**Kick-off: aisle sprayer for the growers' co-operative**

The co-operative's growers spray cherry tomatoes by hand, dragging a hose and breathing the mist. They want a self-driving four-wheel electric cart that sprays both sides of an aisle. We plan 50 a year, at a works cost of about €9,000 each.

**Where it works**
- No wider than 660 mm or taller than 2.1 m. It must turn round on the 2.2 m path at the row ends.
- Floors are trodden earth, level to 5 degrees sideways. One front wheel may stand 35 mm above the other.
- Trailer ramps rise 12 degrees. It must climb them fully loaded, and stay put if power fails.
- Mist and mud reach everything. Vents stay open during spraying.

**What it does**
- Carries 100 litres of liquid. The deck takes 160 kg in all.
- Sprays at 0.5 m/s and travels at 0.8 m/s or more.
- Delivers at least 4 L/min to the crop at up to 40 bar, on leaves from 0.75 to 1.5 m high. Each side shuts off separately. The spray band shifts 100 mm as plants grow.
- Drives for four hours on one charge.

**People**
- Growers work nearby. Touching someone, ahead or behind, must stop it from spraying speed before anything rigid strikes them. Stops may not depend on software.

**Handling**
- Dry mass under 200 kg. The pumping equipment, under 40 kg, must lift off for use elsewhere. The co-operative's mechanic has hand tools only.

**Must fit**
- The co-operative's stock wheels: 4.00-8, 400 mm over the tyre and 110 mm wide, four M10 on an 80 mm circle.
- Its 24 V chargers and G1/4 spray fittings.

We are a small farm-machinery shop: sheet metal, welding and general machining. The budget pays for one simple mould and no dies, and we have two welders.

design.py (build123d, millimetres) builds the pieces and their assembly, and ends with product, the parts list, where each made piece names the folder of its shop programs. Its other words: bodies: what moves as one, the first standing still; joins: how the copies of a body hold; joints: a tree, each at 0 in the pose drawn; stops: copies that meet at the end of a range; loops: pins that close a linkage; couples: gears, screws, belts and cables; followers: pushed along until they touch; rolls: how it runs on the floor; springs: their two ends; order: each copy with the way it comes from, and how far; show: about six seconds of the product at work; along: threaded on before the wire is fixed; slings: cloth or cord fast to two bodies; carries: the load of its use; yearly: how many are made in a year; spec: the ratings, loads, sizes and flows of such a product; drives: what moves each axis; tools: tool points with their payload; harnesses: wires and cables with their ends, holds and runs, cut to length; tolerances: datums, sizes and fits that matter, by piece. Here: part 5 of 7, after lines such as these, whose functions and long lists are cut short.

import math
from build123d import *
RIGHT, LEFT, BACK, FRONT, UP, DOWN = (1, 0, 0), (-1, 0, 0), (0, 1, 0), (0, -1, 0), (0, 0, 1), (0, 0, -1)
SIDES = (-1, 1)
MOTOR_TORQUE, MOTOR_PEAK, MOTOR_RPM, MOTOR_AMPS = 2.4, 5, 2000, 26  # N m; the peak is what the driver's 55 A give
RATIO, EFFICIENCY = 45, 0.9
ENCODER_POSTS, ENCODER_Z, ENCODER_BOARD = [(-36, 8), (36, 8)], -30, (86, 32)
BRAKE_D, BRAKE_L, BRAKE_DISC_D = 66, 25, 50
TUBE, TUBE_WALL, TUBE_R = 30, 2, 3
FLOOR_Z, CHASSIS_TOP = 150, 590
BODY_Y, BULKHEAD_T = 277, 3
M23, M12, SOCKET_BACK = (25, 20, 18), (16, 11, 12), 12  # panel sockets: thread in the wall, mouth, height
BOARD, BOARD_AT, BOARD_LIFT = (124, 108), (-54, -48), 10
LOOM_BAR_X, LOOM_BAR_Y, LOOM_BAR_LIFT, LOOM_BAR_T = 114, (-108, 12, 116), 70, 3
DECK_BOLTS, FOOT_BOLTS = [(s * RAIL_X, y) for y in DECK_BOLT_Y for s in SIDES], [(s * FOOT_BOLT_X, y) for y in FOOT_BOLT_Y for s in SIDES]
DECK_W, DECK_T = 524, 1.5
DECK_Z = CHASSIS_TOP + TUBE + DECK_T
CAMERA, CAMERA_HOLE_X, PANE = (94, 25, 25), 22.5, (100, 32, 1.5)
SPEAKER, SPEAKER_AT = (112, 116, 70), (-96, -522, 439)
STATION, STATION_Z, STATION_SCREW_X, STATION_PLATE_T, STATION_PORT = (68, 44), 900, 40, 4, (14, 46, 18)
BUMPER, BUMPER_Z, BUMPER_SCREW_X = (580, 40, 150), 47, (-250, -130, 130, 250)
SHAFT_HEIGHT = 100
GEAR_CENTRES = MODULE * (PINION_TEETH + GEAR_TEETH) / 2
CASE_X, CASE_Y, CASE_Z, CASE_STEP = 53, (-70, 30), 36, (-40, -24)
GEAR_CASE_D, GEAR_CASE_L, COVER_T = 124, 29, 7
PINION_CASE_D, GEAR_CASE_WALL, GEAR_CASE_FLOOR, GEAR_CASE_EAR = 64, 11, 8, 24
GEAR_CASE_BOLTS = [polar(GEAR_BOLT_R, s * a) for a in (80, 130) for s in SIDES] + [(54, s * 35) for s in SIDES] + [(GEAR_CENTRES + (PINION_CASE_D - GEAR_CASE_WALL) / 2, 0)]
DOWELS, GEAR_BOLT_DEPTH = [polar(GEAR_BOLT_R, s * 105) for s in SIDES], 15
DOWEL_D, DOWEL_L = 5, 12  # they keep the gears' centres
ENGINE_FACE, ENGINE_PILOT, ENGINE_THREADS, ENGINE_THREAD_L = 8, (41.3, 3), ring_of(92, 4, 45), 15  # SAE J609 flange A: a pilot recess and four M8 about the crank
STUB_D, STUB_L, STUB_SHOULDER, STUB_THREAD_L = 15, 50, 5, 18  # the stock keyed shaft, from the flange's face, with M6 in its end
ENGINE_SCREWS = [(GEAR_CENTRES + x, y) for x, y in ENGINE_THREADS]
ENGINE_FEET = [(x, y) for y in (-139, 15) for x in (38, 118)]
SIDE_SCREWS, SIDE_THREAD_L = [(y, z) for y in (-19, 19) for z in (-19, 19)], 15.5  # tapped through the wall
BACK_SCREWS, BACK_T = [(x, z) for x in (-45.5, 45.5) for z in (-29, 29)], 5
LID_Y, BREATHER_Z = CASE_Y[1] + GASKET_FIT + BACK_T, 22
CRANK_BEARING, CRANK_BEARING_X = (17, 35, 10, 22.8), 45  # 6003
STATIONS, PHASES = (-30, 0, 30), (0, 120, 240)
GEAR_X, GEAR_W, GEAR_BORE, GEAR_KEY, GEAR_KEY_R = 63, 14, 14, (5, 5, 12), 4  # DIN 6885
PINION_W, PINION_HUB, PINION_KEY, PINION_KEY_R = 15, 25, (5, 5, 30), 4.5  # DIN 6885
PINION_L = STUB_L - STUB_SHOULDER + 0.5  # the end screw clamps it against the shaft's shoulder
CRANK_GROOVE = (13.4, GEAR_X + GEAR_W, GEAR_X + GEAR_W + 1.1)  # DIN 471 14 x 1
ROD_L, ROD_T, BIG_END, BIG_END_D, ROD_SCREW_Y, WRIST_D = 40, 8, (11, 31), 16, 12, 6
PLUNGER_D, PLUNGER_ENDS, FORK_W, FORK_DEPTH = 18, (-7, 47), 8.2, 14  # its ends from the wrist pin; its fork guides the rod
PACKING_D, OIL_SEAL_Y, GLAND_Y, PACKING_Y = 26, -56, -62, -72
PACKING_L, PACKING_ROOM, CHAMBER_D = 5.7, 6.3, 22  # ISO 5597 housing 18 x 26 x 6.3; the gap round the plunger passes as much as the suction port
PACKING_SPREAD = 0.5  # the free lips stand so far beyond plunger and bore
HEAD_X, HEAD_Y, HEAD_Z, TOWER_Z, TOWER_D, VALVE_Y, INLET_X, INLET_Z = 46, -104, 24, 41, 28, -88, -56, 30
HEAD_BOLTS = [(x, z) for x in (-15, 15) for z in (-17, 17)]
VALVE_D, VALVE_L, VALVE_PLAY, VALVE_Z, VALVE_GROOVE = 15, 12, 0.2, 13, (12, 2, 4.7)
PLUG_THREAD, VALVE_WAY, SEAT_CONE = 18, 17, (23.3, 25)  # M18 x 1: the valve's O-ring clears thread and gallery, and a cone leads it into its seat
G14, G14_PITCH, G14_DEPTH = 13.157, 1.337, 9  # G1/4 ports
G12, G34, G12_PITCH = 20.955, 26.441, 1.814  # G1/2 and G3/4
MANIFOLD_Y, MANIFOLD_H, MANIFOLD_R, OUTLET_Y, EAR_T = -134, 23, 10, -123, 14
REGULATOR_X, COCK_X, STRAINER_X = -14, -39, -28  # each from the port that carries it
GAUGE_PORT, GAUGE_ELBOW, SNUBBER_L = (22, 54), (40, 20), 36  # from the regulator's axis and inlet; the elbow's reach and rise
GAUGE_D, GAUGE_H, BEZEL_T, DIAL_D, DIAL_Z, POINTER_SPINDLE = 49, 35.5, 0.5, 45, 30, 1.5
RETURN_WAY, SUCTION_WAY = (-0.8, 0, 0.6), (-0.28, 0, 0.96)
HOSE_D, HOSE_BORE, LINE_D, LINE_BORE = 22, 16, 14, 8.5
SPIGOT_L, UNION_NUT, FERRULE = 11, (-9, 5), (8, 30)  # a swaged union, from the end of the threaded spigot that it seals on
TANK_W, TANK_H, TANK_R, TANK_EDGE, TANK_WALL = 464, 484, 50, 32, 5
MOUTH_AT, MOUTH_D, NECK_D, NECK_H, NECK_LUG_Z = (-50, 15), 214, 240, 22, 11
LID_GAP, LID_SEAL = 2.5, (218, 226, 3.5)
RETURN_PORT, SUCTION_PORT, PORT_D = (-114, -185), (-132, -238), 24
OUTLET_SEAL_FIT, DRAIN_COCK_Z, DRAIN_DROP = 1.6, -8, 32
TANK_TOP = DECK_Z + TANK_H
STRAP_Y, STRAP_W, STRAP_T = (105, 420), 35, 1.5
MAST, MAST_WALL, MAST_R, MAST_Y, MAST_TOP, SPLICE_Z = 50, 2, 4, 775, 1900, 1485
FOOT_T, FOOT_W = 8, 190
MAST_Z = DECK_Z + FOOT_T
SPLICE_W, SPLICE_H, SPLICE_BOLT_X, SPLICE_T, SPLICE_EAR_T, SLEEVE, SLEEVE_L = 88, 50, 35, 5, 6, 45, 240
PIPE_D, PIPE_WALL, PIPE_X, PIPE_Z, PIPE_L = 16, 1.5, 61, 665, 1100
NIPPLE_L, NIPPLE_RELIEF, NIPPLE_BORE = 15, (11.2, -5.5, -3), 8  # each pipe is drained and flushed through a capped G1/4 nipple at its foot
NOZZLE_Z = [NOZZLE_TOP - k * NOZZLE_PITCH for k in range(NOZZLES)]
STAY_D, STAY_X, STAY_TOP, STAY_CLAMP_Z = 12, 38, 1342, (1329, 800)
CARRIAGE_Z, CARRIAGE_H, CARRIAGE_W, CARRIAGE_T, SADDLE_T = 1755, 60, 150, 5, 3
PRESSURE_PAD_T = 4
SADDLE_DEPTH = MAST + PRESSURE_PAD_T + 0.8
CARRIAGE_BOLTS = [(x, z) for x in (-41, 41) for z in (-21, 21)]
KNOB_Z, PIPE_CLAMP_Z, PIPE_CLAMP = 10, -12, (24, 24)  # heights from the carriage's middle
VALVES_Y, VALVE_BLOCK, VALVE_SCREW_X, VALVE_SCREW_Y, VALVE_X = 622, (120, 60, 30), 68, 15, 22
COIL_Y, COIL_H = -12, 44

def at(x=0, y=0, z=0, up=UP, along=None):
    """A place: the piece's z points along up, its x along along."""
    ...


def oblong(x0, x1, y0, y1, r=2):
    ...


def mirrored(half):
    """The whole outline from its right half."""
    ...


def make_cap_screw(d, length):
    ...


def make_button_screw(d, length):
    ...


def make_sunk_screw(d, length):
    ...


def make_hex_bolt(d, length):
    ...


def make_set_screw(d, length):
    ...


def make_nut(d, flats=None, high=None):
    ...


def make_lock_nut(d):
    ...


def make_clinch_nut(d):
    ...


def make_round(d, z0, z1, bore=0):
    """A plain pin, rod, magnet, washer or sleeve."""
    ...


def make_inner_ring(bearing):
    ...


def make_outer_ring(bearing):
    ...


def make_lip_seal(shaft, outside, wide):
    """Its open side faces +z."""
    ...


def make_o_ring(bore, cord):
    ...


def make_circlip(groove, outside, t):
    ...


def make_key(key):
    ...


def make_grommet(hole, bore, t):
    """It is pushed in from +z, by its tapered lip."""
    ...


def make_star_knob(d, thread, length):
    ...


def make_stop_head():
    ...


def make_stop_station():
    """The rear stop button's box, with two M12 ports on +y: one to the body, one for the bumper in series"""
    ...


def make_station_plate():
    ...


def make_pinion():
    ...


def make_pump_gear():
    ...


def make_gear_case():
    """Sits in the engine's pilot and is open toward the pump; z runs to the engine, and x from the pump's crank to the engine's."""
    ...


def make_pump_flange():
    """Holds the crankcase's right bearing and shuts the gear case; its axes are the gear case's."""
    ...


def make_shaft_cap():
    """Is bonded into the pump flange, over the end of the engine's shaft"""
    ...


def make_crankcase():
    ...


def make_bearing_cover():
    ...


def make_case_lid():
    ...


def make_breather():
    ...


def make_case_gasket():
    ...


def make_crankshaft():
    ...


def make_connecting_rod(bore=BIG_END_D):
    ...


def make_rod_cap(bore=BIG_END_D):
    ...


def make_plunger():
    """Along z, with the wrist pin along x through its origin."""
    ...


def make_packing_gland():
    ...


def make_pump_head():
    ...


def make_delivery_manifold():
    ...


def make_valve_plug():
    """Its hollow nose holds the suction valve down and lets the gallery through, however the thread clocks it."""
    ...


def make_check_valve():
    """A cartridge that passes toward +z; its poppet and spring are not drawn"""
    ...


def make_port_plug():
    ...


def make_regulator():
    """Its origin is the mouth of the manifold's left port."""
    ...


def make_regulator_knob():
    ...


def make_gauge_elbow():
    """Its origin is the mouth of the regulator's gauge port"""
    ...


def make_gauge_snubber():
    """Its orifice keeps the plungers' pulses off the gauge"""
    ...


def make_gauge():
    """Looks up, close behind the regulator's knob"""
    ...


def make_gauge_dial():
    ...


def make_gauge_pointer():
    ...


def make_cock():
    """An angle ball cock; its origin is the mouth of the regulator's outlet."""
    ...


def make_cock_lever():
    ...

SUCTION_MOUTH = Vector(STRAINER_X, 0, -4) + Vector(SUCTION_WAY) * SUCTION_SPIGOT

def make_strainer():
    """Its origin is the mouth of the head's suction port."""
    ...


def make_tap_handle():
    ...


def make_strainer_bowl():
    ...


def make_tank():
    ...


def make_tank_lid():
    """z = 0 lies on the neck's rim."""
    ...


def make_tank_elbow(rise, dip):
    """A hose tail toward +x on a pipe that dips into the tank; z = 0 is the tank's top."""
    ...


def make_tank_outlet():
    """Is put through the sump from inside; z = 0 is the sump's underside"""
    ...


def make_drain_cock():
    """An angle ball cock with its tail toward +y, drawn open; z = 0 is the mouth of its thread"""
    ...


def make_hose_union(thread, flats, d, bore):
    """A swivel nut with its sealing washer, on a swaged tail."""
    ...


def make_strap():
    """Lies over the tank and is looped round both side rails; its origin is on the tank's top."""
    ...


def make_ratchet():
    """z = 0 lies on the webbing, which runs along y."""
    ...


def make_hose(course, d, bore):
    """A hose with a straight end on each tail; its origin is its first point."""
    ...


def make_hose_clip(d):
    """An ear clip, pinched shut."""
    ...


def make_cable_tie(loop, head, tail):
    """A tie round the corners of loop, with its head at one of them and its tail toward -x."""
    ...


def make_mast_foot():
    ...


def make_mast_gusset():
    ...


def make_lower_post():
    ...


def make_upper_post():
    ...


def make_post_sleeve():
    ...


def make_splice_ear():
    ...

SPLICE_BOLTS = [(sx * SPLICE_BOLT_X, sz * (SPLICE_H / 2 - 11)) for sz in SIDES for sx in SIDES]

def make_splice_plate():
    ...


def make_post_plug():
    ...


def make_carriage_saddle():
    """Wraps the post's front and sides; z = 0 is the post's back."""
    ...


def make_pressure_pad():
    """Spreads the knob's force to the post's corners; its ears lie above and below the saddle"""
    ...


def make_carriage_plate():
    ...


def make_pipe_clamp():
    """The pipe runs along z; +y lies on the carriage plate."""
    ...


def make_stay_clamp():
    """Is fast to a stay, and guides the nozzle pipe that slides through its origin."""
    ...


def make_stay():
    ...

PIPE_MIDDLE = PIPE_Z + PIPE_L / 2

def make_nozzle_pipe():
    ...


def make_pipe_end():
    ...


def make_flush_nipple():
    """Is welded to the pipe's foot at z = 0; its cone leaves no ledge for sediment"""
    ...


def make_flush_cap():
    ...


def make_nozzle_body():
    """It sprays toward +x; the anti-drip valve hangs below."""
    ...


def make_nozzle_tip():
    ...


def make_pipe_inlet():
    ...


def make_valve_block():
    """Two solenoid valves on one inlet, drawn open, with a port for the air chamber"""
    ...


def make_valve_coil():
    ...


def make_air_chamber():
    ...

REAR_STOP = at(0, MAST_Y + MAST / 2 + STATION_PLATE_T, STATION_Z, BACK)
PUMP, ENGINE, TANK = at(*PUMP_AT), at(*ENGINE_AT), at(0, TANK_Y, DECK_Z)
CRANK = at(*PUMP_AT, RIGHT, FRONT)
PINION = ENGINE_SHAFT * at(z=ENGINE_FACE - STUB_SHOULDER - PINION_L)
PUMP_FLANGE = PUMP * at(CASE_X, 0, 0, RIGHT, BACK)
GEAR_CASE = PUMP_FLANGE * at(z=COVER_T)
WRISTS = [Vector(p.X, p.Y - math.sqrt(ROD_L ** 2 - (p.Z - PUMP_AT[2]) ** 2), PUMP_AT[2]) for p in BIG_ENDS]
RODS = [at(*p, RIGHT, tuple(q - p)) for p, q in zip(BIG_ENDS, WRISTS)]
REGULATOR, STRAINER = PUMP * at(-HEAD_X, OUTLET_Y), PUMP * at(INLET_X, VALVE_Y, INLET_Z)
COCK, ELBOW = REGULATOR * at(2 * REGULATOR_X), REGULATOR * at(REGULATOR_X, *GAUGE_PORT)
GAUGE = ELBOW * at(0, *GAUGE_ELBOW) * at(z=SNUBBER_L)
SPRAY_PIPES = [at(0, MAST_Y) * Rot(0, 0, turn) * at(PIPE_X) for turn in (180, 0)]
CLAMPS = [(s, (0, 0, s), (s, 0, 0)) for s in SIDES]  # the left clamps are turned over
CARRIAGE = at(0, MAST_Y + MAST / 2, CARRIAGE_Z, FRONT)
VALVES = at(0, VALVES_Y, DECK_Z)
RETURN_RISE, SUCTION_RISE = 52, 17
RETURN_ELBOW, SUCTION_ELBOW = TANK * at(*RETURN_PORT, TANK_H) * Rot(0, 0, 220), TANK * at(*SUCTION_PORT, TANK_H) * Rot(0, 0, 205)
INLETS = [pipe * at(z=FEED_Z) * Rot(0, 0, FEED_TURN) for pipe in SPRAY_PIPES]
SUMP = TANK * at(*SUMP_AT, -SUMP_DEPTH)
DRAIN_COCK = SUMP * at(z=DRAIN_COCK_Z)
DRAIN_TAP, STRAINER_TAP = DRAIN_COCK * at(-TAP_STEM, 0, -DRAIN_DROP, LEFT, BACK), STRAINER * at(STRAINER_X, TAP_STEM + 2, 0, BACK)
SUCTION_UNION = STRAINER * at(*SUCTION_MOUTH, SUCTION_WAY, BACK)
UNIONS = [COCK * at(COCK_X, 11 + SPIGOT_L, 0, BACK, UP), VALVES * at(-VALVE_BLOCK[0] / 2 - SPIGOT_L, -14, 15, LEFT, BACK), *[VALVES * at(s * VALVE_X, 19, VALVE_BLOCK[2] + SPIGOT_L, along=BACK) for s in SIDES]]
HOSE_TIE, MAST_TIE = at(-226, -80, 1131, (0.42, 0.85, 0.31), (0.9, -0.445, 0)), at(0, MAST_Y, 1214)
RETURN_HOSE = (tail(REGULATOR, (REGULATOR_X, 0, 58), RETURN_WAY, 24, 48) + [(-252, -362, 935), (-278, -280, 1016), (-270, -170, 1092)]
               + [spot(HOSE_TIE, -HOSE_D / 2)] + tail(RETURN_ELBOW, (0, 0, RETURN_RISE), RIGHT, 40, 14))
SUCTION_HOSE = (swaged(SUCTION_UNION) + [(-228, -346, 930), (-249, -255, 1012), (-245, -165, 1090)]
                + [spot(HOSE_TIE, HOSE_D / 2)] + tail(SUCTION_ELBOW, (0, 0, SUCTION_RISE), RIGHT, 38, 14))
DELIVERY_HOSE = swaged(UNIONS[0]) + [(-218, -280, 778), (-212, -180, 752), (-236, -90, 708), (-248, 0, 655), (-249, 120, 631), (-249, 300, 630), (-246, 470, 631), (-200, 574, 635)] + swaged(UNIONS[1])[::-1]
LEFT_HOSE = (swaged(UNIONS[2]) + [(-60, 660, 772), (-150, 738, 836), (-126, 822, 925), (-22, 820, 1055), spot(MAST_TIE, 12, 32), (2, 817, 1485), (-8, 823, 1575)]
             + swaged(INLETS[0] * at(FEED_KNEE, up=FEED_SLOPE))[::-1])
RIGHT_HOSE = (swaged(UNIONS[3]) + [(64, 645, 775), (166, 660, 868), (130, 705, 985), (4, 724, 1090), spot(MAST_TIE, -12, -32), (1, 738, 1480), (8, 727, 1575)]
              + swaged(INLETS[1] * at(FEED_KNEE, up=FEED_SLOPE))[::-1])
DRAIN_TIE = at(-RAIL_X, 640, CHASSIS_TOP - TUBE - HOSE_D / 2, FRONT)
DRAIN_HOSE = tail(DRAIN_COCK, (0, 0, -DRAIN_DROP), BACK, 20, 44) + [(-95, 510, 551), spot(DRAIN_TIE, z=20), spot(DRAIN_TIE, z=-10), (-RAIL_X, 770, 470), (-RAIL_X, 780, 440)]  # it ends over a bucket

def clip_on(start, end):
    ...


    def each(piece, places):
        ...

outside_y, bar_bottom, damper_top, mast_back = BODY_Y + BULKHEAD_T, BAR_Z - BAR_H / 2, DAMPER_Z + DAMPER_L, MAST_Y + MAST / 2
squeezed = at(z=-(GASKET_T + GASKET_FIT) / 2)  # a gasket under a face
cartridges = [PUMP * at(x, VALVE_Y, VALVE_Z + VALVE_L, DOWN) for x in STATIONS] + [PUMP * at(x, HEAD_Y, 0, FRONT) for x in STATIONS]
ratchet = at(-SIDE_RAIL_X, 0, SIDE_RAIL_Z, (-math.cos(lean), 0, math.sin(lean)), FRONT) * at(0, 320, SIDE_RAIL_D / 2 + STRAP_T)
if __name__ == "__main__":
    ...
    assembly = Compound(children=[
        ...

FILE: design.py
        *each(make_nut(8), [ENGINE * at(x, y, -86) for x, y in ENGINE_FEET[:2]]),  # Engine nut
        PINION * make_pinion(),  # Pinion-1
        PINION * at(PINION_KEY_R, 0, PINION_L / 2, RIGHT, UP) * make_key(PINION_KEY),  # Pinion key-1
        PINION * at(up=DOWN) * make_round(18, 0, 1.6, 6.4),  # Pinion washer-1
        PINION * at(z=-1.6, up=DOWN) * make_hex_bolt(6, 16),  # Pinion screw-1

        PUMP * make_crankcase(),  # Crankcase-1
        CRANK * make_crankshaft(),  # Crankshaft-1
        *each(make_inner_ring(CRANK_BEARING), [PUMP * at(s * CRANK_BEARING_X, up=(s, 0, 0)) for s in SIDES]),  # Crank bearing inner ring
        *each(make_outer_ring(CRANK_BEARING), [PUMP * at(s * CRANK_BEARING_X, up=(s, 0, 0)) for s in SIDES]),  # Crank bearing outer ring
        PUMP * at(-CASE_X, 0, 0, LEFT, FRONT) * make_bearing_cover(),  # Bearing cover-1
        PUMP_FLANGE * make_pump_flange(),  # Pump flange-1
        PUMP_FLANGE * at(GEAR_CENTRES) * make_shaft_cap(),  # Shaft cap-1
        GEAR_CASE * make_gear_case(),  # Gear case-1
        *each(make_sunk_screw(8, 20), [GEAR_CASE * at(x, y, GEAR_CASE_L - GEAR_CASE_FLOOR + 0.24, DOWN) for x, y in ENGINE_SCREWS]),  # Engine flange screw
        *each(make_round(DOWEL_D, 0, DOWEL_L), [GEAR_CASE * at(x, y, -DOWEL_L / 2) for x, y in DOWELS]),  # Dowel
        *each(make_sunk_screw(5, 20), [PUMP * at(s * (CASE_X + COVER_T), y, z, (s, 0, 0)) for s in SIDES for y, z in SIDE_SCREWS]),  # Side screw
        *each(make_cap_screw(5, 20), [PUMP_FLANGE * at(x, y, 0, DOWN) for x, y in GEAR_CASE_BOLTS]),  # Gear case bolt
        CRANK * at(z=GEAR_X) * make_pump_gear(),  # Pump gear-1
        CRANK * at(GEAR_KEY_R, 0, GEAR_X + GEAR_W / 2, RIGHT, UP) * make_key(GEAR_KEY),  # Gear key-1
        CRANK * at(z=CRANK_GROOVE[1] + 0.05) * make_circlip(CRANK_GROOVE[0], 18, 1),  # Gear circlip-1
        *each(make_connecting_rod(), RODS),  # Connecting rod
        *each(make_rod_cap(), RODS),  # Rod cap
        *each(make_cap_screw(3, 20), [link * at(-BIG_END[0], s * ROD_SCREW_Y, 0, LEFT) for link in RODS for s in SIDES]),  # Rod screw
        *each(make_plunger(), [at(*p, FRONT) for p in WRISTS]),  # Plunger
        *each(make_round(WRIST_D, 0, 16), [at(*p, RIGHT) * at(z=-8) for p in WRISTS]),  # Wrist pin
        PUMP * at(0, LID_Y - BACK_T, 0, BACK) * squeezed * make_case_gasket(),  # Case gasket-1
        PUMP * at(0, LID_Y - BACK_T, 0, BACK) * make_case_lid(),  # Case lid-1
        PUMP * at(0, LID_Y, BREATHER_Z, BACK) * make_breather(),  # Breather-1
        *each(make_cap_screw(5, 16), [PUMP * at(x, LID_Y, z, BACK) for x, z in BACK_SCREWS]),  # Lid screw
        *each(make_lip_seal(PLUNGER_D, PACKING_D, 6), [PUMP * at(x, GLAND_Y, 0, BACK) for x in STATIONS]),  # Oil seal
        *each(make_packing_gland(), [PUMP * at(x, GLAND_Y, 0, FRONT) for x in STATIONS]),  # Packing gland
        *each(make_lip_seal(PLUNGER_D - PACKING_SPREAD, PACKING_D + PACKING_SPREAD, PACKING_L), [PUMP * at(x, PACKING_Y, 0, FRONT) for x in STATIONS]),  # Packing
        PUMP * make_pump_head(),  # Pump head-1
        *each(make_check_valve(), cartridges),  # Check valve
        *each(make_o_ring(VALVE_GROOVE[0], 2), [valve * at(z=sum(VALVE_GROOVE[1:]) / 2) for valve in cartridges]),  # Valve O-ring
        *each(make_round(24, 0, 1.5, PLUG_THREAD + 0.2), [PUMP * at(x, VALVE_Y, TOWER_Z) for x in STATIONS]),  # Sealing ring
        *each(make_valve_plug(), [PUMP * at(x, VALVE_Y, TOWER_Z + 1.5) for x in STATIONS]),  # Valve plug
        *each(make_o_ring(VALVE_D, 2), [PUMP * at(x, HEAD_Y - 0.75, 0, FRONT) for x in STATIONS]),  # Manifold O-ring
        PUMP * make_delivery_manifold(),  # Delivery manifold-1
        *each(make_cap_screw(6, 60), [PUMP * at(x, HEAD_Y - EAR_T, z, FRONT) for x, z in HEAD_BOLTS]),  # Head bolt
        *each(make_port_plug(), [PUMP * at(HEAD_X, OUTLET_Y, 0, RIGHT), PUMP * at(0, LID_Y, 0, BACK)]),  # Port plug
        REGULATOR * make_regulator(),  # Regulator-1
        REGULATOR * at(REGULATOR_X, 0, 129) * make_regulator_knob(),  # Regulator knob-1
        ELBOW * make_gauge_elbow(),  # Gauge elbow-1
        GAUGE * at(z=-SNUBBER_L) * make_gauge_snubber(),  # Gauge snubber-1
        GAUGE * make_gauge(),  # Pressure gauge-1
        GAUGE * at(z=DIAL_Z) * make_gauge_dial(),  # Gauge dial-1
        GAUGE * at(z=DIAL_Z + 1) * Rot(0, 0, 225) * make_gauge_pointer(),  # Gauge pointer-1
        GAUGE * at(z=GAUGE_H - BEZEL_T) * make_round(DIAL_D, -2, 0),  # Gauge window-1
        COCK * make_cock(),  # Delivery cock-1
        COCK * at(COCK_X) * make_cock_lever(),  # Cock lever-1
        STRAINER * make_strainer(),  # Strainer-1
        STRAINER * at(STRAINER_X, 0, -34) * make_strainer_bowl(),  # Strainer bowl-1
        STRAINER_TAP * make_tap_handle(),  # Strainer handle-1

        TANK * make_tank(),  # Tank-1
        TANK * at(*MOUTH_AT, TANK_H + NECK_H) * make_tank_lid(),  # Tank lid-1
        TANK * at(*MOUTH_AT, TANK_H + NECK_H + LID_GAP) * make_round(LID_SEAL[1], -LID_SEAL[2], 0, LID_SEAL[0]),  # Lid seal-1
        *each(make_grommet(PORT_D, HOSE_BORE - 1, TANK_WALL), [TANK * at(*port, TANK_H - TANK_WALL) for port in (RETURN_PORT, SUCTION_PORT)]),  # Tank grommet
        RETURN_ELBOW * make_tank_elbow(RETURN_RISE, 400),  # Return pipe-1
        SUCTION_ELBOW * make_tank_elbow(SUCTION_RISE, 465),  # Suction pipe-1
        SUMP * make_tank_outlet(),  # Tank outlet-1
        SUMP * at(z=TANK_WALL + OUTLET_SEAL_FIT / 2) * make_round(36, -1, 1, 21),  # Outlet seal-1
        SUMP * at(up=DOWN) * make_nut(G12, 30, 6),  # Outlet nut-1
        DRAIN_COCK * make_drain_cock(),  # Drain cock-1
        DRAIN_TAP * make_tap_handle(),  # Drain handle-1
        at(*DRAIN_HOSE[0]) * make_hose(DRAIN_HOSE, HOSE_D, HOSE_BORE),  # Drain hose-1
        DRAIN_TIE * make_cable_tie(mirrored([(7, -HOSE_D / 2), (TUBE / 2, 0), (TUBE / 2, TUBE + HOSE_D / 2)]), (-TUBE / 2, TUBE), 12),  # Drain tie-1
        *each(make_strap(), [at(0, y, TANK_TOP, FRONT) for y in STRAP_Y]),  # Strap
        *each(make_ratchet(), [at(y=y) * ratchet for y in STRAP_Y]),  # Strap ratchet
        at(*RETURN_HOSE[0]) * make_hose(RETURN_HOSE, HOSE_D, HOSE_BORE),  # Return hose-1
        at(*SUCTION_HOSE[0]) * make_hose(SUCTION_HOSE, HOSE_D, HOSE_BORE),  # Suction hose-1
        at(*DELIVERY_HOSE[0]) * make_hose(DELIVERY_HOSE, LINE_D, LINE_BORE),  # Delivery hose-1
        at(*LEFT_HOSE[0]) * make_hose(LEFT_HOSE, LINE_D, LINE_BORE),  # Left mast hose-1
        at(*RIGHT_HOSE[0]) * make_hose(RIGHT_HOSE, LINE_D, LINE_BORE),  # Right mast hose-1
        *each(make_hose_clip(HOSE_D), [clip_on(*ends) for ends in (RETURN_HOSE[:2], RETURN_HOSE[:-3:-1], SUCTION_HOSE[:-3:-1], DRAIN_HOSE[:2])]),  # Hose clip
        *each(make_hose_union(G14, 17, LINE_D, LINE_BORE), UNIONS),  # Hose union
        SUCTION_UNION * make_hose_union(G34, 30, HOSE_D, HOSE_BORE),  # Suction union-1
        HOSE_TIE * Rot(0, 0, 90) * make_cable_tie(oblong(-11, 11, -22, 22, 10.5), (-11, 0), 42),  # Hose tie-1
        MAST_TIE * make_cable_tie([(25, -25), (25, 25), (18, 39), (8, 39), (-25, 25), (-25, -25), (-18, -39), (-8, -39)], (-25, -22), 135),  # Mast tie-1

        at(0, MAST_Y, DECK_Z) * make_mast_foot(),  # Mast foot-1
        at(-FOOT_T / 2, MAST_Y - MAST / 2, MAST_Z, RIGHT, BACK) * make_mast_gusset(),  # Mast gusset-1
        *each(make_hex_bolt(8, 55), [at(x, y, MAST_Z) for x, y in FOOT_BOLTS]),  # Mast bolt
        *each(make_lock_nut(8), [at(x, y, CHASSIS_TOP, DOWN) for x, y in FOOT_BOLTS]),  # Mast nut
        at(0, MAST_Y, (MAST_Z + SPLICE_Z) / 2) * make_lower_post(),  # Lower post-1
        at(0, mast_back - MAST_WALL - SLEEVE / 2, SPLICE_Z) * make_post_sleeve(),  # Post sleeve-1
        at(0, MAST_Y, (MAST_TOP + SPLICE_Z) / 2) * make_upper_post(),  # Upper post-1
        at(0, MAST_Y, MAST_TOP) * make_post_plug(),  # Post plug-1
        REAR_STOP * at(z=-STATION_PLATE_T) * make_station_plate(),  # Station plate-1
        REAR_STOP * make_stop_station(),  # Rear stop box-1
        REAR_STOP * at(z=STATION[1]) * make_stop_head(),  # Rear stop head-1
        *each(make_button_screw(4, 8), [REAR_STOP * at(s * STATION_SCREW_X, 0, 4) for s in SIDES]),  # Station screw
        *each(make_splice_ear(), [at(0, mast_back, SPLICE_Z + z, BACK) for x, z in SPLICE_BOLTS[::2]]),  # Splice ear
        at(0, mast_back + SPLICE_EAR_T, SPLICE_Z, BACK) * make_splice_plate(),  # Splice plate-1
        *each(make_hex_bolt(6, 12), [at(x, mast_back + SPLICE_EAR_T + SPLICE_T, SPLICE_Z + z, BACK) for x, z in SPLICE_BOLTS]),  # Splice bolt

        CARRIAGE * make_carriage_saddle(),  # Carriage saddle-1
        CARRIAGE * at(z=-CARRIAGE_T) * make_carriage_plate(),  # Carriage plate-1
        *each(make_cap_screw(5, 8), [CARRIAGE * at(x, y, SADDLE_T) for x, y in CARRIAGE_BOLTS]),  # Carriage screw
        CARRIAGE * at(0, KNOB_Z, SADDLE_DEPTH + SADDLE_T) * make_nut(8, 14, 6.5),  # Weld nut-1
        CARRIAGE * at(z=MAST) * make_pressure_pad(),  # Pressure pad-1
        CARRIAGE * at(0, KNOB_Z, MAST + PRESSURE_PAD_T + 16) * make_star_knob(40, 8, 16),  # Mast knob-1
        *each(make_pipe_clamp(), [at(s * PIPE_X, MAST_Y, CARRIAGE_Z + PIPE_CLAMP_Z, up, along) for s, up, along in CLAMPS]),  # Pipe clamp
        *each(make_cap_screw(5, 12), [CARRIAGE * at(s * PIPE_X, PIPE_CLAMP_Z, -CARRIAGE_T, DOWN) for s in SIDES]),  # Pipe clamp screw
        *each(make_hex_bolt(6, 12), [at(s * (PIPE_X + PIPE_D / 2 + 12), MAST_Y, CARRIAGE_Z + PIPE_CLAMP_Z, (s, 0, 0)) for s in SIDES]),  # Pipe bolt
        *each(make_nozzle_pipe(), [pipe * at(z=PIPE_MIDDLE) for pipe in SPRAY_PIPES]),  # Nozzle pipe
        *each(make_pipe_end(), [pipe * at(z=PIPE_Z + PIPE_L) for pipe in SPRAY_PIPES]),  # Pipe end
        *each(make_flush_nipple(), [pipe * at(z=PIPE_Z) for pipe in SPRAY_PIPES]),  # Flush nipple
        *each(make_flush_cap(), [pipe * at(z=PIPE_Z - NIPPLE_L) for pipe in SPRAY_PIPES]),  # Flush cap
        *each(make_nozzle_body(), [pipe * at(z=z) for pipe in SPRAY_PIPES for z in NOZZLE_Z]),  # Nozzle body
        *each(make_nozzle_tip(), [pipe * at(44, 0, z, RIGHT) for pipe in SPRAY_PIPES for z in NOZZLE_Z]),  # Nozzle tip
        *each(make_pipe_inlet(), INLETS),  # Pipe inlet
        *each(make_stay(), [at(s * STAY_X, MAST_Y, (STAY_TOP + MAST_Z) / 2) for s in SIDES]),  # Stay
        *each(make_sunk_screw(8, 20), [at(s * STAY_X, MAST_Y, DECK_Z + 0.24, DOWN) for s in SIDES]),  # Stay foot screw
        *each(make_stay_clamp(), [at(s * PIPE_X, MAST_Y, z, up, along) for s, up, along in CLAMPS for z in STAY_CLAMP_Z]),  # Stay clamp
        *each(make_set_screw(5, 6), [at(s * STAY_X, MAST_Y + STAY_D / 2 + 6, z, BACK) for s in SIDES for z in STAY_CLAMP_Z]),  # Stay screw
        VALVES * make_valve_block(),  # Valve block-1
        *each(make_valve_coil(), [VALVES * at(s * VALVE_X, COIL_Y, VALVE_BLOCK[2]) for s in SIDES]),  # Valve coil
        VALVES * at(VALVE_BLOCK[0] / 2, -14, 15, RIGHT) * make_air_chamber(),  # Air chamber-1
        *each(make_clinch_nut(4), [VALVES * at(s * VALVE_SCREW_X, VALVE_SCREW_Y, -DECK_T, DOWN) for s in SIDES]),  # Valve nut
        *each(make_button_screw(4, 8), [VALVES * at(s * VALVE_SCREW_X, VALVE_SCREW_Y, 4) for s in SIDES]),  # Valve screw
    ])


# ---------------------------------------------------------------- Parts list

def made(material, finish, *names):
    return {name: {"folder": name.lower().replace(" ", "_"), "material": material, "finish": finish} for name in names}


def standard(size, *names, **more):
    return {name: {"bought": size, **more} for name in names}


def unit(name, material, finish, grams, *threads, **more):
    return {"bought": name, "material": material, "finish": finish, "grams": grams, **({"threads": list(threads)} if threads else {}), **more}


def male(d, pitch, a, b):
    return {"male": True, "d": d, "pitch": pitch, "from": list(a), "to": list(b)}


def female(d, pitch, a, b):
    return {**male(d, pitch, a, b), "male": False}


def on_axis(z):
    return 0, 0, z


STEEL, SHEET, ALLOY, STAINLESS = "mild steel S235", "steel DC01", "aluminium 6061-T6", "stainless steel 304"
WHITE, CREAM, PURPLE, ORANGE, BLACK = "#e9e8e0 paint", "#eadfae paint", "#54469a paint", "#f58a0c plastic", "black plastic"
MOTOR = f"frameless brushless motor 85 x 23, bore 51, wound for 24 V {MOTOR_AMPS} A, {MOTOR_TORQUE} N m (6.7 peak), {MOTOR_RPM} rpm"
REDUCER = f"two-stage planetary reducer {RATIO}:1, case-hardened, 110 x 28, 100 N m (250 peak)"
# Four brakes give 1350 N at the tyres, 1.6 times what holds the whole payload on a 15 degree ramp. With 50 ms for relay and armatures they
# stop it in 0.155 m from 0.93 m/s, in 0.06 m from the spraying speed and in 27 mm from 0.3 m/s; the 0.4 g are half of what would tip it forward
BRAKE = f"slim spring-applied brake 1.5 N m, 24 V 11 W, bore 8, {BRAKE_D} x {BRAKE_L}, with a latching hand release that opens the coil's circuit"
TAPER_ROLLERS = "taper roller bearing 32005, 25 x 47 x 15"
# Clearance C3 makes up for what the pressed rings close; the crank's bearings are open, and pass oil to the gear case
ROTOR_BALLS, CRANK_BALLS = "ball bearing 6900 2RS C3, 10 x 22 x 6", "ball bearing 6003 C3, open, 17 x 35 x 10"
WHEEL = "wheel 4.00-8, lugged tyre 400 x 110 on a steel rim, 4 x M10 on 80, 230 kg"
DAMPER = "hydraulic damper with ball eyes and bump stop, 200 long, stroke 25"
PETROL = "small petrol engine 98 cc, 2.2 kW at 3600 rpm, keyed shaft 15 x 50, flange with four M8 on 92"
STOP_BUTTON, START_BUTTON = "emergency stop button 22 mm with tall collar, 40 mm head, twist release, 2 NC, 24 V 6 A", "push button 22 mm with domed head, momentary, 1 NO, 24 V 6 A"
SWITCH = "battery changeover isolator switch 1-0-2, 48 V 100 A, with removable key, IP66, 22 mm hole"
LIMIT_SWITCH = "compact limit switch 30 x 16 with roller plunger, 1 NC with direct opening at 1.8 mm, travel 5, 24 V 3 A, IP67, lead with B-coded M12 plug"
MANOMETER = "glycerine-filled pressure gauge 50, 0 to 60 bar, back entry G1/4"
LOUDSPEAKER = "weatherproof box loudspeaker 8 ohm 10 W, 112 x 116 x 70"
RELIEF = "pressure regulator 5 to 40 bar with unloader and gauge port, G1/4, 16 mm return tail"
BALL_COCK, LINE_STRAINER = "angle ball cock G1/4, male both ends, 50 bar", "suction strainer 50 mesh with shut-off cock, G3/4 to G1/4"
DRAIN_VALVE, STOP_STATION = "angle ball cock G1/2, 16 mm tail, 10 bar", "emergency stop station 68 x 68, 40 mm head, twist release, 2 NC, 24 V 2 A, IP65, two M12 ports"
LASHING, LID = "ratchet lashing strap 35 mm, 1000 daN", "vented bayonet lid with seal, for a 240 mm tank neck"
NOZZLE = "clip-on nozzle body for 16 mm pipe with anti-drip valve and ceramic tip 0.46 L/min, 40 bar"
SOLENOIDS = "two-section solenoid valve, shut without current, 24 V 10 W a coil, 40 bar"
CHARGING = "two-pole charging socket 48 V 50 A with cap, M6 studs, 22 mm hole"
CARTRIDGE = "pump check valve cartridge 15 x 12 with seat, poppet, spring and O-ring, 60 bar"
BUTTON_THREAD, BUTTON_NUT = male(22, 1.5, on_axis(0), on_axis(-12)), female(22, 1.5, on_axis(0), on_axis(5))
PORT_THREAD, SIDE_THREAD = male(G14, G14_PITCH, on_axis(0), on_axis(-6)), male(G14, G14_PITCH, (0, 0, 0), (7, 0, 0))
GLAND_THREAD = male(16, 1.5, on_axis(0), on_axis(-8))
SOCKET_THREAD, POWER_THREAD = [male(size[0], 1.5, on_axis(-BULKHEAD_T), on_axis(6)) for size in (M12, M23)]

PIECES = {
    **made(STEEL, WHITE, "Floor", "Bottom rail", "Top rail", "Post", "Tray bearer", "Rear strut", "Rear tie", "Front bulkhead", "Rear bulkhead", "Pivot plate", "Rear wheel plate", "Damper lug", "Side infill", "Axle tube",
           "Pivot tube", "Pivot web", "Pivot boss", "Axle shelf", "Axle web", "Axle rib", "Front wheel plate", "Pivot cap", "Deck bearer", "Crush tube", "Side rail", "Rope eye", "Rail plate", "Tank stop",
           "Left bar bracket", "Right bar bracket", "Guard hoop", "Mast foot", "Mast gusset", "Lower post", "Post sleeve", "Upper post", "Splice ear", "Splice plate", "Battery clamp",
           "Pump platform", "Battery runner", "Station plate", "Switch plate", "Hoop lever", "Hoop post"),
    **made("structural steel S355", WHITE, "Pivot pin", "Front clip", "Rear clip"),
    **made("aluminium 5052-H32", WHITE, "Side panel", "Switch panel", "Body roof"),
    **made(SHEET, WHITE, "Deck sheet", "End rail", "Rear rail", "Speaker stirrup", "Camera bracket"),
    **made(SHEET, CREAM, "Bar cover", "Bar back"),
    **made(STEEL, PURPLE, "Frame tube", "Engine base"),
    **made(STEEL, "zinc steel", "End shield"),
    **made(ALLOY, "aluminium", "Motor flange", "Motor housing", "Bearing housing", "Drive cover", "Pump flange", "Shaft cap", "Bearing cover", "Case lid", "Control tray", "Loom bar", "Pipe clamp", "Stay clamp",
           "Battery stop"),
    **made(ALLOY, "#7d6bb4 paint", "Crankcase"), **made(ALLOY, "#55585c paint", "Gear case"),
    **made("aluminium 7075-T6", "aluminium", "Connecting rod", "Rod cap"),
    **made("steel C45", "steel", "Rotor shaft"),
    **made("steel C45", "zinc steel", "Hub shaft"),
    **made("alloy steel 42CrMo4", "steel", "Crankshaft"),
    **made("case-hardening steel 16MnCr5", "steel", "Pinion", "Pump gear"),
    **made("stainless steel 420", "stainless steel", "Plunger"),
    **made("brass C360", "brass", "Packing gland", "Pump head", "Valve plug", "Delivery manifold", "Magnet holder"),
    **made("rubber NBR", "black rubber", "Case gasket", "Cover gasket", "Clip pad"),
    **made("rubber EPDM", "black rubber", "Tray liner"), **made("foam", "black rubber", "Panel seal", "Switch seal"), **made("acrylic", "clear", "Window pane"),  # the foam is closed-cell EPDM
    **made(STAINLESS, "stainless steel", "Carriage saddle", "Carriage plate", "Pressure pad", "Nozzle pipe", "Pipe end", "Flush nipple", "Stay", "Hoop spring"),
    **made("HDPE", ORANGE, "Tank"),
    **made("FR4", "green plastic", "Control board", "Encoder board"),

    **standard("ISO7380 M3x6", "Encoder screw", "Board screw", "Camera screw"), **standard("ISO7380 M3x30", "Brake screw"),
    **standard("ISO7380 M4x6", "Rail screw", "Bar end screw", finish="zinc steel"),
    **standard("ISO7380 M4x8", "Fuse screw", "Loom screw", "Stirrup screw", "Bumper screw", finish="zinc steel"), **standard("ISO7380 M4x10", "Unit screw", finish="zinc steel"),
    **standard("ISO7380 M4x16", "Panel screw", "Tray screw", finish="zinc steel"),
    **standard("ISO10642 M8x20", "Stay foot screw", finish="stainless steel"), **standard("ISO4762 M6x16", "Clip screw", finish="blackened steel"), **standard("ISO2338 5x12", "Dowel"),
    **standard("ISO7380 M4x8", "Valve screw", "Station screw", finish="stainless steel"), **standard("ISO4017 M6x12", "Pipe bolt", "Splice bolt", finish="stainless steel"),
    **standard("ISO7380 M4x8", "Window screw", finish="blackened steel"), **standard("ISO7380 M6x40", "Foot screw"),
    **standard("ISO4762 M3x20", "Rod screw"), **standard("ISO4762 M4x45", "Cover screw", finish="zinc steel"), **standard("ISO4762 M5x8", "Carriage screw", finish="stainless steel"),
    **standard("ISO4762 M5x12", "Pipe clamp screw", finish="stainless steel"), **standard("ISO4762 M5x16", "Lid screw"), **standard("ISO10642 M5x30", "Tie screw"), **standard("ISO4762 M5x50", "Reducer screw", finish="zinc steel"),
    **standard("ISO4762 M6x10", "Bar bolt", finish="blackened steel"), **standard("ISO4762 M5x20", "Gear case bolt", finish="zinc steel"),
    **standard("ISO10642 M8x20", "Engine flange screw", finish="zinc steel"), **standard("ISO4017 M6x16", "Pinion screw"), **standard("ISO4017 M6x35", "Frame bolt", finish="zinc steel"),
    **standard("ISO4762 M6x12", "Battery stop screw", finish="zinc steel"), **standard("ISO4762 M4x25", "Switch screw", finish="stainless steel"),
    **standard("ISO10511 M4", "Switch nut", finish="stainless steel"), **standard("ISO7089 M10", "Hoop washer", finish="stainless steel"),
    **standard("ISO4762 M6x60", "Head bolt", finish="stainless steel"), **standard("ISO10642 M5x20", "Side screw"), **standard("ISO10642 M10x25", "Pivot screw", finish="zinc steel"),
    **standard("ISO4017 M6x12", "Platform bolt"), **standard("ISO4017 M8x25", "Engine bolt"), **standard("ISO4017 M8x30", "Drive bolt"),
    **standard("ISO4017 M8x55", "Mast bolt", "Damper bolt"), **standard("ISO4017 M8x75", "Deck bolt", finish="stainless steel"), **standard("ISO4017 M10x16", "Wheel bolt"),
    **standard("ISO7040 M6", "Clamp nut", "Foot nut", "Frame nut"), **standard("ISO7040 M8", "Damper nut", "Drive nut", "Deck nut", "Mast nut", "Hoop nut"), **standard("ISO4032 M8", "Engine nut"),
    **standard("ISO4026 M5x6", "Stay screw", finish="stainless steel"), **standard("ROD M6x235", "Clamp rod"), **standard("ORING 15x2", "Manifold O-ring", material="rubber FKM"),
    **standard("CLINCH M4", "Bar end nut", "Window nut", "Stirrup nut", "Valve nut"), **standard("CLINCH M6", "Runner nut", "Bar nut", "Platform nut", "Clip nut"),

    "Rotor bearing inner ring": unit(ROTOR_BALLS, "bearing steel 100Cr6", "ground steel", 3), "Rotor bearing outer ring": unit(ROTOR_BALLS, "bearing steel 100Cr6", "ground steel", 7),
    "Crank bearing inner ring": unit(CRANK_BALLS, "bearing steel 100Cr6", "ground steel", 12), "Crank bearing outer ring": unit(CRANK_BALLS, "bearing steel 100Cr6", "ground steel", 27),
    "Pivot bush": unit("flanged sintered bush 30 x 38 x 30, flange 46 x 4", "sintered bronze", "bronze", 98),
    "Hoop bush": unit("flanged plain bush 10 x 12 x 7, flange 18, plastic", "filled pa6 with solid lubricant", "dark grey plastic", 0.56),
    "Hoop screw": unit("shoulder screw 10 x 10, M8, ISO 7379, stainless", STAINLESS, "stainless steel", 20.4, male(8, 1.25, on_axis(-2.8), on_axis(-13))),
    "Hoop switch": unit(LIMIT_SWITCH, "zinc", "black paint", 80), "Switch plunger": unit(LIMIT_SWITCH, STAINLESS, "stainless steel", 12),
    "Damper body": unit(DAMPER, "steel", "black paint", 380), "Damper rod": unit(DAMPER, "steel", "black paint", 160), "Damper ball": unit(DAMPER, "steel", "steel", 28),
    "Motor stator": unit(MOTOR, "laminated silicon steel", "steel", 291), "Motor windings": unit(MOTOR, "copper, potted", "copper", 170), "Motor rotor": unit(MOTOR, "steel ring with magnets", "nickel", 191),
    "Reducer case": unit(REDUCER, "steel", "blackened steel", 900), "Reducer sun": unit(REDUCER, "steel", "steel", 12), "Reducer carrier": unit(REDUCER, "steel", "steel", 450),
    "Brake body": unit(BRAKE, "steel", "zinc steel", 430), "Brake disc": unit(BRAKE, "steel hub, disc with linings", "dark grey paint", 28),
    "Brake release": unit(BRAKE, "stainless steel 303", "stainless steel", 14), "Release O-ring": unit(BRAKE, "rubber NBR", "black rubber", 0.1),
    "Release knob": unit("push-on wing knob 36 for a flatted 6 mm spindle", "PA6", BLACK, 4), "Lead bush": unit("push-in nylon cable bush for a 12 mm hole, 6 long", "PA6", BLACK, 0.3),
    "Hub bearing outer ring": unit(TAPER_ROLLERS, "bearing steel 100Cr6", "ground steel", 36), "Hub bearing inner ring": unit(TAPER_ROLLERS, "bearing steel 100Cr6", "ground steel", 74),
    "Hub shim": unit("shim ring 25 x 35 x 1, steel, DIN 988", "spring steel", "steel", 3.7), "Wrist pin": unit("hardened dowel pin 6 m6 x 16, steel, ISO 8734", "hardened steel, 60 HRC", "ground steel", 3.55),
    "Hub seal": unit("rotary shaft seal 35 x 52 x 7, type AS, nbr", "rubber NBR", "black rubber", 19),
    "Oil seal": unit("plunger oil seal 18 x 26 x 6, nbr", "rubber NBR", "black rubber", 3), "Packing": unit("plunger packing, u-cup 18 x 26 x 5.7, 100 bar", "rubber FKM", "black rubber", 2),
    "Hub circlip": unit("shaft circlip DIN 471 25 x 1.2, groove 23.9 x 1.3", "spring steel", "blackened steel", 1.8, flexible=True),
    "Gear circlip": unit("shaft circlip DIN 471 14 x 1, groove 13.4 x 1.1", "spring steel", "blackened steel", 0.7, flexible=True),
    "Pinion washer": unit("large or penny washer ISO7093 M6, 18 x 1.6, zinc steel", "steel", "zinc steel", 2.8),
    "Brake key": unit("parallel key DIN6885 A 2 x 2 x 8, steel C45", "steel C45", "steel", 0.2), "Pinion key": unit("parallel key DIN6885 A 5 x 5 x 30, steel C45", "steel C45", "steel", 5.7),
    "Gear key": unit("parallel key DIN6885 A 5 x 5 x 12, steel C45", "steel C45", "steel", 2.1),
    "Encoder magnet": unit("diametric encoder magnet 6 x 2.5", "neodymium", "nickel", 0.5),
    "Encoder standoff": unit("hexagon standoff M3 x 30, male and female", "brass", "brass", 6, male(3, 0.5, on_axis(0), on_axis(-6)), female(3, 0.5, on_axis(-ENCODER_Z), on_axis(-ENCODER_Z - 7))),
    "Board standoff": unit("hexagon standoff M3 x 10, male and female", "brass", "brass", 2, male(3, 0.5, on_axis(0), on_axis(-6)), female(3, 0.5, on_axis(BOARD_LIFT), on_axis(BOARD_LIFT - 7))),
    "Loom standoff": unit("hexagon standoff M4 x 70, male and female", "brass", "brass", 24, male(4, 0.7, on_axis(0), on_axis(-6)), female(4, 0.7, on_axis(LOOM_BAR_LIFT), on_axis(LOOM_BAR_LIFT - 7))),
    "Motor gland": unit("black cable gland M16 x 1.5 for 6 to 11 mm", "PA6", BLACK, 6, GLAND_THREAD),
    "Signal gland": unit("black cable gland M16 x 1.5 for 3 to 7 mm", "PA6", BLACK, 6, GLAND_THREAD),
    "Encoder gland": unit("black cable gland M16 x 1.5 for 3 to 7 mm", "PA6", BLACK, 6, GLAND_THREAD),
    "Split gland": unit("split cable gland M16 x 1.5 for a ready-made 4 mm cable, IP66", "PA6", BLACK, 7, GLAND_THREAD),
    "Motor socket": unit("M23 power panel socket, 4 poles, 28 A, IP67, rear mounting M25 x 1.5", "brass", "nickel", 55, POWER_THREAD),
    "Right motor socket": unit("M23 power panel socket, 6 poles, 28 A, IP67, rear mounting M25 x 1.5", "brass", "nickel", 55, POWER_THREAD),
    "Right signal socket": unit("M12 panel socket, 12 poles, 1.5 A, IP67, rear mounting M16 x 1.5", "brass", "nickel", 18, SOCKET_THREAD),
    "Hoop socket": unit("M12 panel socket, 5 poles, B-coded, 4 A, IP67, rear mounting M16 x 1.5", "brass", "nickel", 18, SOCKET_THREAD),
    "Signal socket": unit("M12 panel socket, 8 poles, 2 A, IP67, rear mounting M16 x 1.5", "brass", "nickel", 18, SOCKET_THREAD),
    "Output socket": unit("M12 panel socket, 4 poles, 4 A, IP67, rear mounting M16 x 1.5", "brass", "nickel", 18, SOCKET_THREAD),
    "Motor socket nut": unit("brass locknut M25 x 1.5", "brass", "nickel", 12, female(M23[0], 1.5, on_axis(0), on_axis(5))),
    "Small socket nut": unit("brass locknut M16 x 1.5", "brass", "nickel", 5, female(M12[0], 1.5, on_axis(0), on_axis(5))),
    "Rivet nut": unit("closed-end blind rivet nut M4 with sealed head 9 x 2, sheet 0.5-3, steel", "zinc steel", "zinc steel", 2.2, female(4, 0.7, on_axis(-5.5), on_axis(-12.3))),
    "Lead grommet": unit("push-in rubber grommet 10 x 5 for a 1.5 mm panel", "rubber", "black rubber", 0.6),
    "Tie mount": unit("self-adhesive cable tie mount 25 x 25", "PA6", BLACK, 1.3),
    "Gland nut": unit("gland locknut M16 x 1.5", "PA6", BLACK, 1.3, female(16, 1.5, on_axis(0), on_axis(5))),
    "Deck grommet": unit("push-in rubber grommet 25 x 18 for a 1.5 mm panel", "rubber", "black rubber", 2.6),
    "Tank grommet": unit("tank grommet for a 24 mm hole, 16 mm pipe, 5 mm wall", "rubber EPDM", "black rubber", 4),
    "Rim": unit(WHEEL, "steel", WHITE, 1500), "Tyre": unit(WHEEL, "rubber", "black rubber", 2400),

    "Battery": unit("LiFePO4 battery 25.6 V 50 Ah with protection circuit and thermistor, group 24 case with handle, M6 studs", "ABS", BLACK, 11000),
    "Plus pole cover": unit("push-on terminal boot for an 18 mm pole, red", "rubber EPDM", "#c0281e rubber", 6),
    "Minus pole cover": unit("push-on terminal boot for an 18 mm pole, black", "rubber EPDM", "black rubber", 6),
    "Main fuse": unit("MIDI fuse 40 A 58 V in its holder, M6 studs", "PA6", BLACK, 60), "Logic fuse": unit("blade fuse 7.5 A 32 V in its holder, 6.3 mm tabs", "PA6", BLACK, 15),
    "Isolator": unit(SWITCH, "PA6", BLACK, 150, male(22, 1.5, on_axis(-2), on_axis(12))), "Isolator key": unit(SWITCH, "PA6", "red plastic", 10), "Isolator nut": unit(SWITCH, "PA6", BLACK, 3, BUTTON_NUT),
    "Charging socket": unit(CHARGING, "PA6", BLACK, 70, male(22, 1.5, on_axis(-2), on_axis(6))), "Socket nut": unit(CHARGING, "PA6", BLACK, 3, BUTTON_NUT), "Socket cap": unit(CHARGING, "rubber EPDM", "black rubber", 3),
    "Motor driver": unit("two-channel brushless servo driver 24 V, 2 x 30 A (55 peak), safe torque off, logic and brake outputs on supplies of their own, ABI and PWM angle inputs, RS-485", "aluminium", "dark grey paint", 480),
    "Computer": unit("guidance computer with radio, 12 to 36 V 15 W", "aluminium", "black paint", 380),
    "Contactor": unit("DC contactor 100 A, coil 24 V 6 W, M6 studs", "PA6", BLACK, 300), "Minus busbar": unit("busbar 100 A, three M6 studs", "PA6", BLACK, 90),
    "Depth camera": unit("stereo depth camera with inertial sensor, 94 x 25 x 25, USB-C 5 V 3.5 W", "aluminium", "black paint", 75,
                         *[female(3, 0.5, (s * CAMERA_HOLE_X, 0, -CAMERA[2]), (s * CAMERA_HOLE_X, 0, 6 - CAMERA[2])) for s in SIDES]),
    "Start button body": unit(START_BUTTON, "PA6", BLACK, 12, BUTTON_THREAD), "Start button head": unit(START_BUTTON, "PC", "#12a071 plastic", 3),
    "Start button nut": unit(START_BUTTON, "PA6", "grey plastic", 3, BUTTON_NUT), "Start button contacts": unit(START_BUTTON, "PA6", "grey plastic", 19),
    "Stop button body": unit(STOP_BUTTON, "PA6", BLACK, 14, BUTTON_THREAD), "Stop button head": unit(STOP_BUTTON, "PA6", "#ee4a3c plastic", 14),
    "Stop button nut": unit(STOP_BUTTON, "PA6", "grey plastic", 4, BUTTON_NUT), "Stop button contacts": unit(STOP_BUTTON, "PA6", "grey plastic", 28),
    "Rear stop box": unit(STOP_STATION, "ABS", "yellow plastic", 150), "Rear stop head": unit(STOP_STATION, "PA6", "#ee4a3c plastic", 14),
    "Rear bumper": unit("safety bumper 580 x 40 x 150, normally closed 24 V 2 A, opens within 20 mm, 70 mm overtravel, IP65, lead with M12 plug", "polyurethane on an aluminium rail", "black rubber", 850,
                        *[female(4, 0.7, (x, 0, 0), (x, 0, 8)) for x in BUMPER_SCREW_X]),
    "Loudspeaker": unit(LOUDSPEAKER, "ASA", "white plastic", 450, *[female(5, 0.8, (s * SPEAKER[0] / 2, 0, 0), (s * (SPEAKER[0] / 2 - 12), 0, 0)) for s in SIDES]),
    "Speaker grille": unit(LOUDSPEAKER, "ASA", "#cfd0d2 plastic", 10),
    "Thumb screw": unit("thumb screw M5 x 10, 28 mm plastic head", "steel", "white plastic", 7, male(5, 0.8, on_axis(0), on_axis(-10))),

    "Grip": unit("rubber grip tape, wound 110 long", "rubber EPDM", "black rubber", 35), "Rubber foot": unit("rubber foot 54 x 11 with steel washer, for M6", "rubber", "black rubber", 26),
    "Clip knob": unit("star knob 32, steel hub, M6x16 stud, DIN 6336", "PA6-GF30", BLACK, 17, male(6, 1, on_axis(0), on_axis(-16))),
    "Lock washer": unit("wedge-locking washer pair M6, DIN 25201", "steel", "zinc steel", 0.8), "Frame tie": unit("cable tie 4.8 x 120, nylon", "PA6", "white plastic", 0.7),
    "Mast knob": unit("star knob 40, M8x16 stud, DIN 6336", "PA6-GF30", BLACK, 29, male(8, 1.25, on_axis(0), on_axis(-16))),
    "Weld nut": unit("weld nut DIN 929 M8, stainless", STAINLESS, "stainless steel", 5, female(8, 1.25, on_axis(0), on_axis(6.5))),
    "Engine block": unit(PETROL, "cast aluminium", "#55585c paint", 6300, *[female(8, 1.25, (x, y, -SHAFT_HEIGHT), (x, y, -86 if y < 0 else -74)) for x, y in ENGINE_FEET],
                         *[female(8, 1.25, (ENGINE_FACE, y, z), (ENGINE_FACE + ENGINE_THREAD_L, y, z)) for y, z in ENGINE_THREADS]),
    "Engine shaft": unit(PETROL, "forged steel", "steel", 230, female(6, 1, on_axis(ENGINE_FACE - STUB_L), on_axis(ENGINE_FACE - STUB_L + STUB_THREAD_L))),
    "Rocker cover": unit(PETROL, "aluminium", "aluminium", 180), "Silencer": unit(PETROL, "steel", "black paint", 900),
    "Air cleaner": unit(PETROL, "PP", BLACK, 300), "Fuel tank": unit(PETROL, "steel", "black paint", 750), "Fan cowl": unit(PETROL, "steel", "black paint", 2100),
    "Carburettor": unit(PETROL, "aluminium", "aluminium", 260), "Engine switch": unit(PETROL, "PA6", "#a5141c plastic", 25), "Oil cap": unit(PETROL, "PA6", "#e0a612 plastic", 12),
    "Oil drain": unit(PETROL, "steel", "zinc steel", 12), "Plug lead": unit(PETROL, "rubber", "black rubber", 40), "Governor link": unit(PETROL, "steel", "zinc steel", 7),
    "Breather hose": unit(PETROL, "rubber NBR", "black rubber", 4), "Fuel hose": unit(PETROL, "rubber NBR", "#5a2a24 rubber", 4),
    "Check valve": unit(CARTRIDGE, "stainless steel 316", "stainless steel", 6), "Valve O-ring": unit(CARTRIDGE, "rubber FKM", "black rubber", 0.3),
    "Breather": unit("sintered breather vent M5", "brass", "brass", 2.5, male(5, 0.8, on_axis(0), on_axis(-5))),
    "Sealing ring": unit("copper sealing ring DIN 7603 18 x 24 x 1.5", "copper", "copper", 2.6), "Port plug": unit("screw plug G1/4 with bonded seal", "brass", "brass", 22, PORT_THREAD),
    "Regulator": unit(RELIEF, "brass", "brass", 520, SIDE_THREAD, female(G14, G14_PITCH, (2 * REGULATOR_X, 0, 0), (2 * REGULATOR_X + G14_DEPTH, 0, 0)), male(24, 1.5, (REGULATOR_X, 0, 126), (REGULATOR_X, 0, 165)),
                      female(G14, G14_PITCH, (REGULATOR_X, *GAUGE_PORT), (REGULATOR_X, GAUGE_PORT[0] - G14_DEPTH, GAUGE_PORT[1]))),
    "Regulator knob": unit(RELIEF, "PA6", BLACK, 70, female(24, 1.5, on_axis(0), on_axis(45))),
    "Delivery cock": unit(BALL_COCK, "brass", "chrome", 130, SIDE_THREAD, male(G14, G14_PITCH, (COCK_X, 11, 0), (COCK_X, 11 + SPIGOT_L, 0))), "Cock lever": unit(BALL_COCK, "PA6", BLACK, 4),
    "Strainer": unit(LINE_STRAINER, "brass", "brass", 240, SIDE_THREAD, male(G34, G12_PITCH, SUCTION_MOUTH - Vector(SUCTION_WAY) * SPIGOT_L, SUCTION_MOUTH)),
    "Strainer bowl": unit(LINE_STRAINER, "PP", "#9aa5ab plastic", 20), "Strainer handle": unit(LINE_STRAINER, "PA6", BLACK, 4),

    "Tank lid": unit(LID, "HDPE", "#f4541c plastic", 200), "Lid seal": unit(LID, "EPDM foam", "black rubber", 4),
    "Return pipe": unit("tank return pipe 16 x 400 with elbow tail", "PP", "#ee8a50 plastic", 45), "Suction pipe": unit("tank suction pipe 16 x 465 with elbow tail", "PP", "#ee8a50 plastic", 45),
    "Tank outlet": unit("tank outlet G1/2 with low flange", "PP-GF30", BLACK, 8, male(G12, G12_PITCH, on_axis(TANK_WALL), on_axis(-18))), "Outlet seal": unit("flat seal 21 x 36 x 2", "rubber EPDM", "black rubber", 1.6),
    "Outlet nut": unit("locknut G1/2", "PP-GF30", BLACK, 3, female(G12, G12_PITCH, on_axis(0), on_axis(6))),
    "Drain cock": unit(DRAIN_VALVE, "PP-GF30", BLACK, 40, female(G12, G12_PITCH, on_axis(0), on_axis(-11))), "Drain handle": unit(DRAIN_VALVE, "PA6", "red plastic", 4),
    "Drain hose": unit("drain hose 16 x 22, 0.5 m", "rubber EPDM", "black rubber", 105, tube=HOSE_D), "Drain tie": unit("cable tie 7 x 200, nylon", "PA6", BLACK, 2),
    "Strap": unit(LASHING, "polyester webbing", "#f8661c fabric", 90, flexible=True), "Strap ratchet": unit(LASHING, "steel", "#ee4e16 paint", 320),
    "Return hose": unit("spray return hose 16 x 22, 0.7 m", "rubber EPDM", "#ee8a50 rubber", 150, tube=HOSE_D), "Suction hose": unit("spray suction hose 16 x 22, 0.6 m", "rubber EPDM", "#ee8a50 rubber", 130, tube=HOSE_D),
    "Delivery hose": unit("braided spray hose 8.5 x 14, 50 bar, 1.2 m", "rubber EPDM", "black rubber", 150, tube=LINE_D),
    "Left mast hose": unit("braided spray hose 8.5 x 14, 50 bar, green, 1.3 m", "rubber EPDM", "#6fd8b0 rubber", 150, tube=LINE_D),
    "Right mast hose": unit("braided spray hose 8.5 x 14, 50 bar, green, 1.3 m", "rubber EPDM", "#6fd8b0 rubber", 150, tube=LINE_D),
    "Hose clip": unit("ear hose clip 22 mm", STAINLESS, "stainless steel", 3, flexible=True),  # only on hoses without pressure
    "Hose union": unit("hose union G1/4, swivel nut, barbed tail 8.5 with swaged ferrule, 100 bar", "brass", "brass", 38, female(G14, G14_PITCH, on_axis(UNION_NUT[0]), on_axis(0))),
    "Suction union": unit("hose union G3/4, swivel nut, barbed tail 16 with swaged ferrule", "brass", "brass", 85, female(G34, G12_PITCH, on_axis(UNION_NUT[0]), on_axis(0))),
    "Hose tie": unit("cable tie 7 x 160, nylon", "PA6", BLACK, 2), "Mast tie": unit("cable tie 7 x 370, nylon", "PA6", BLACK, 4),
    "Post plug": unit("tube end plug or cap, plug for tube 50 x 50 x 1-2.5", "polyethylene", "grey plastic", 14),
    "Nozzle body": unit(NOZZLE, "PA6-GF30", BLACK, 28), "Nozzle tip": unit(NOZZLE, "ceramic", "#e4dcc0 plastic", 1.5),
    "Pipe inlet": unit("clip-on 45 degree hose inlet for 16 mm pipe, barbed tail 8.5 with swaged ferrule, 40 bar", "PA6-GF30", BLACK, 22),
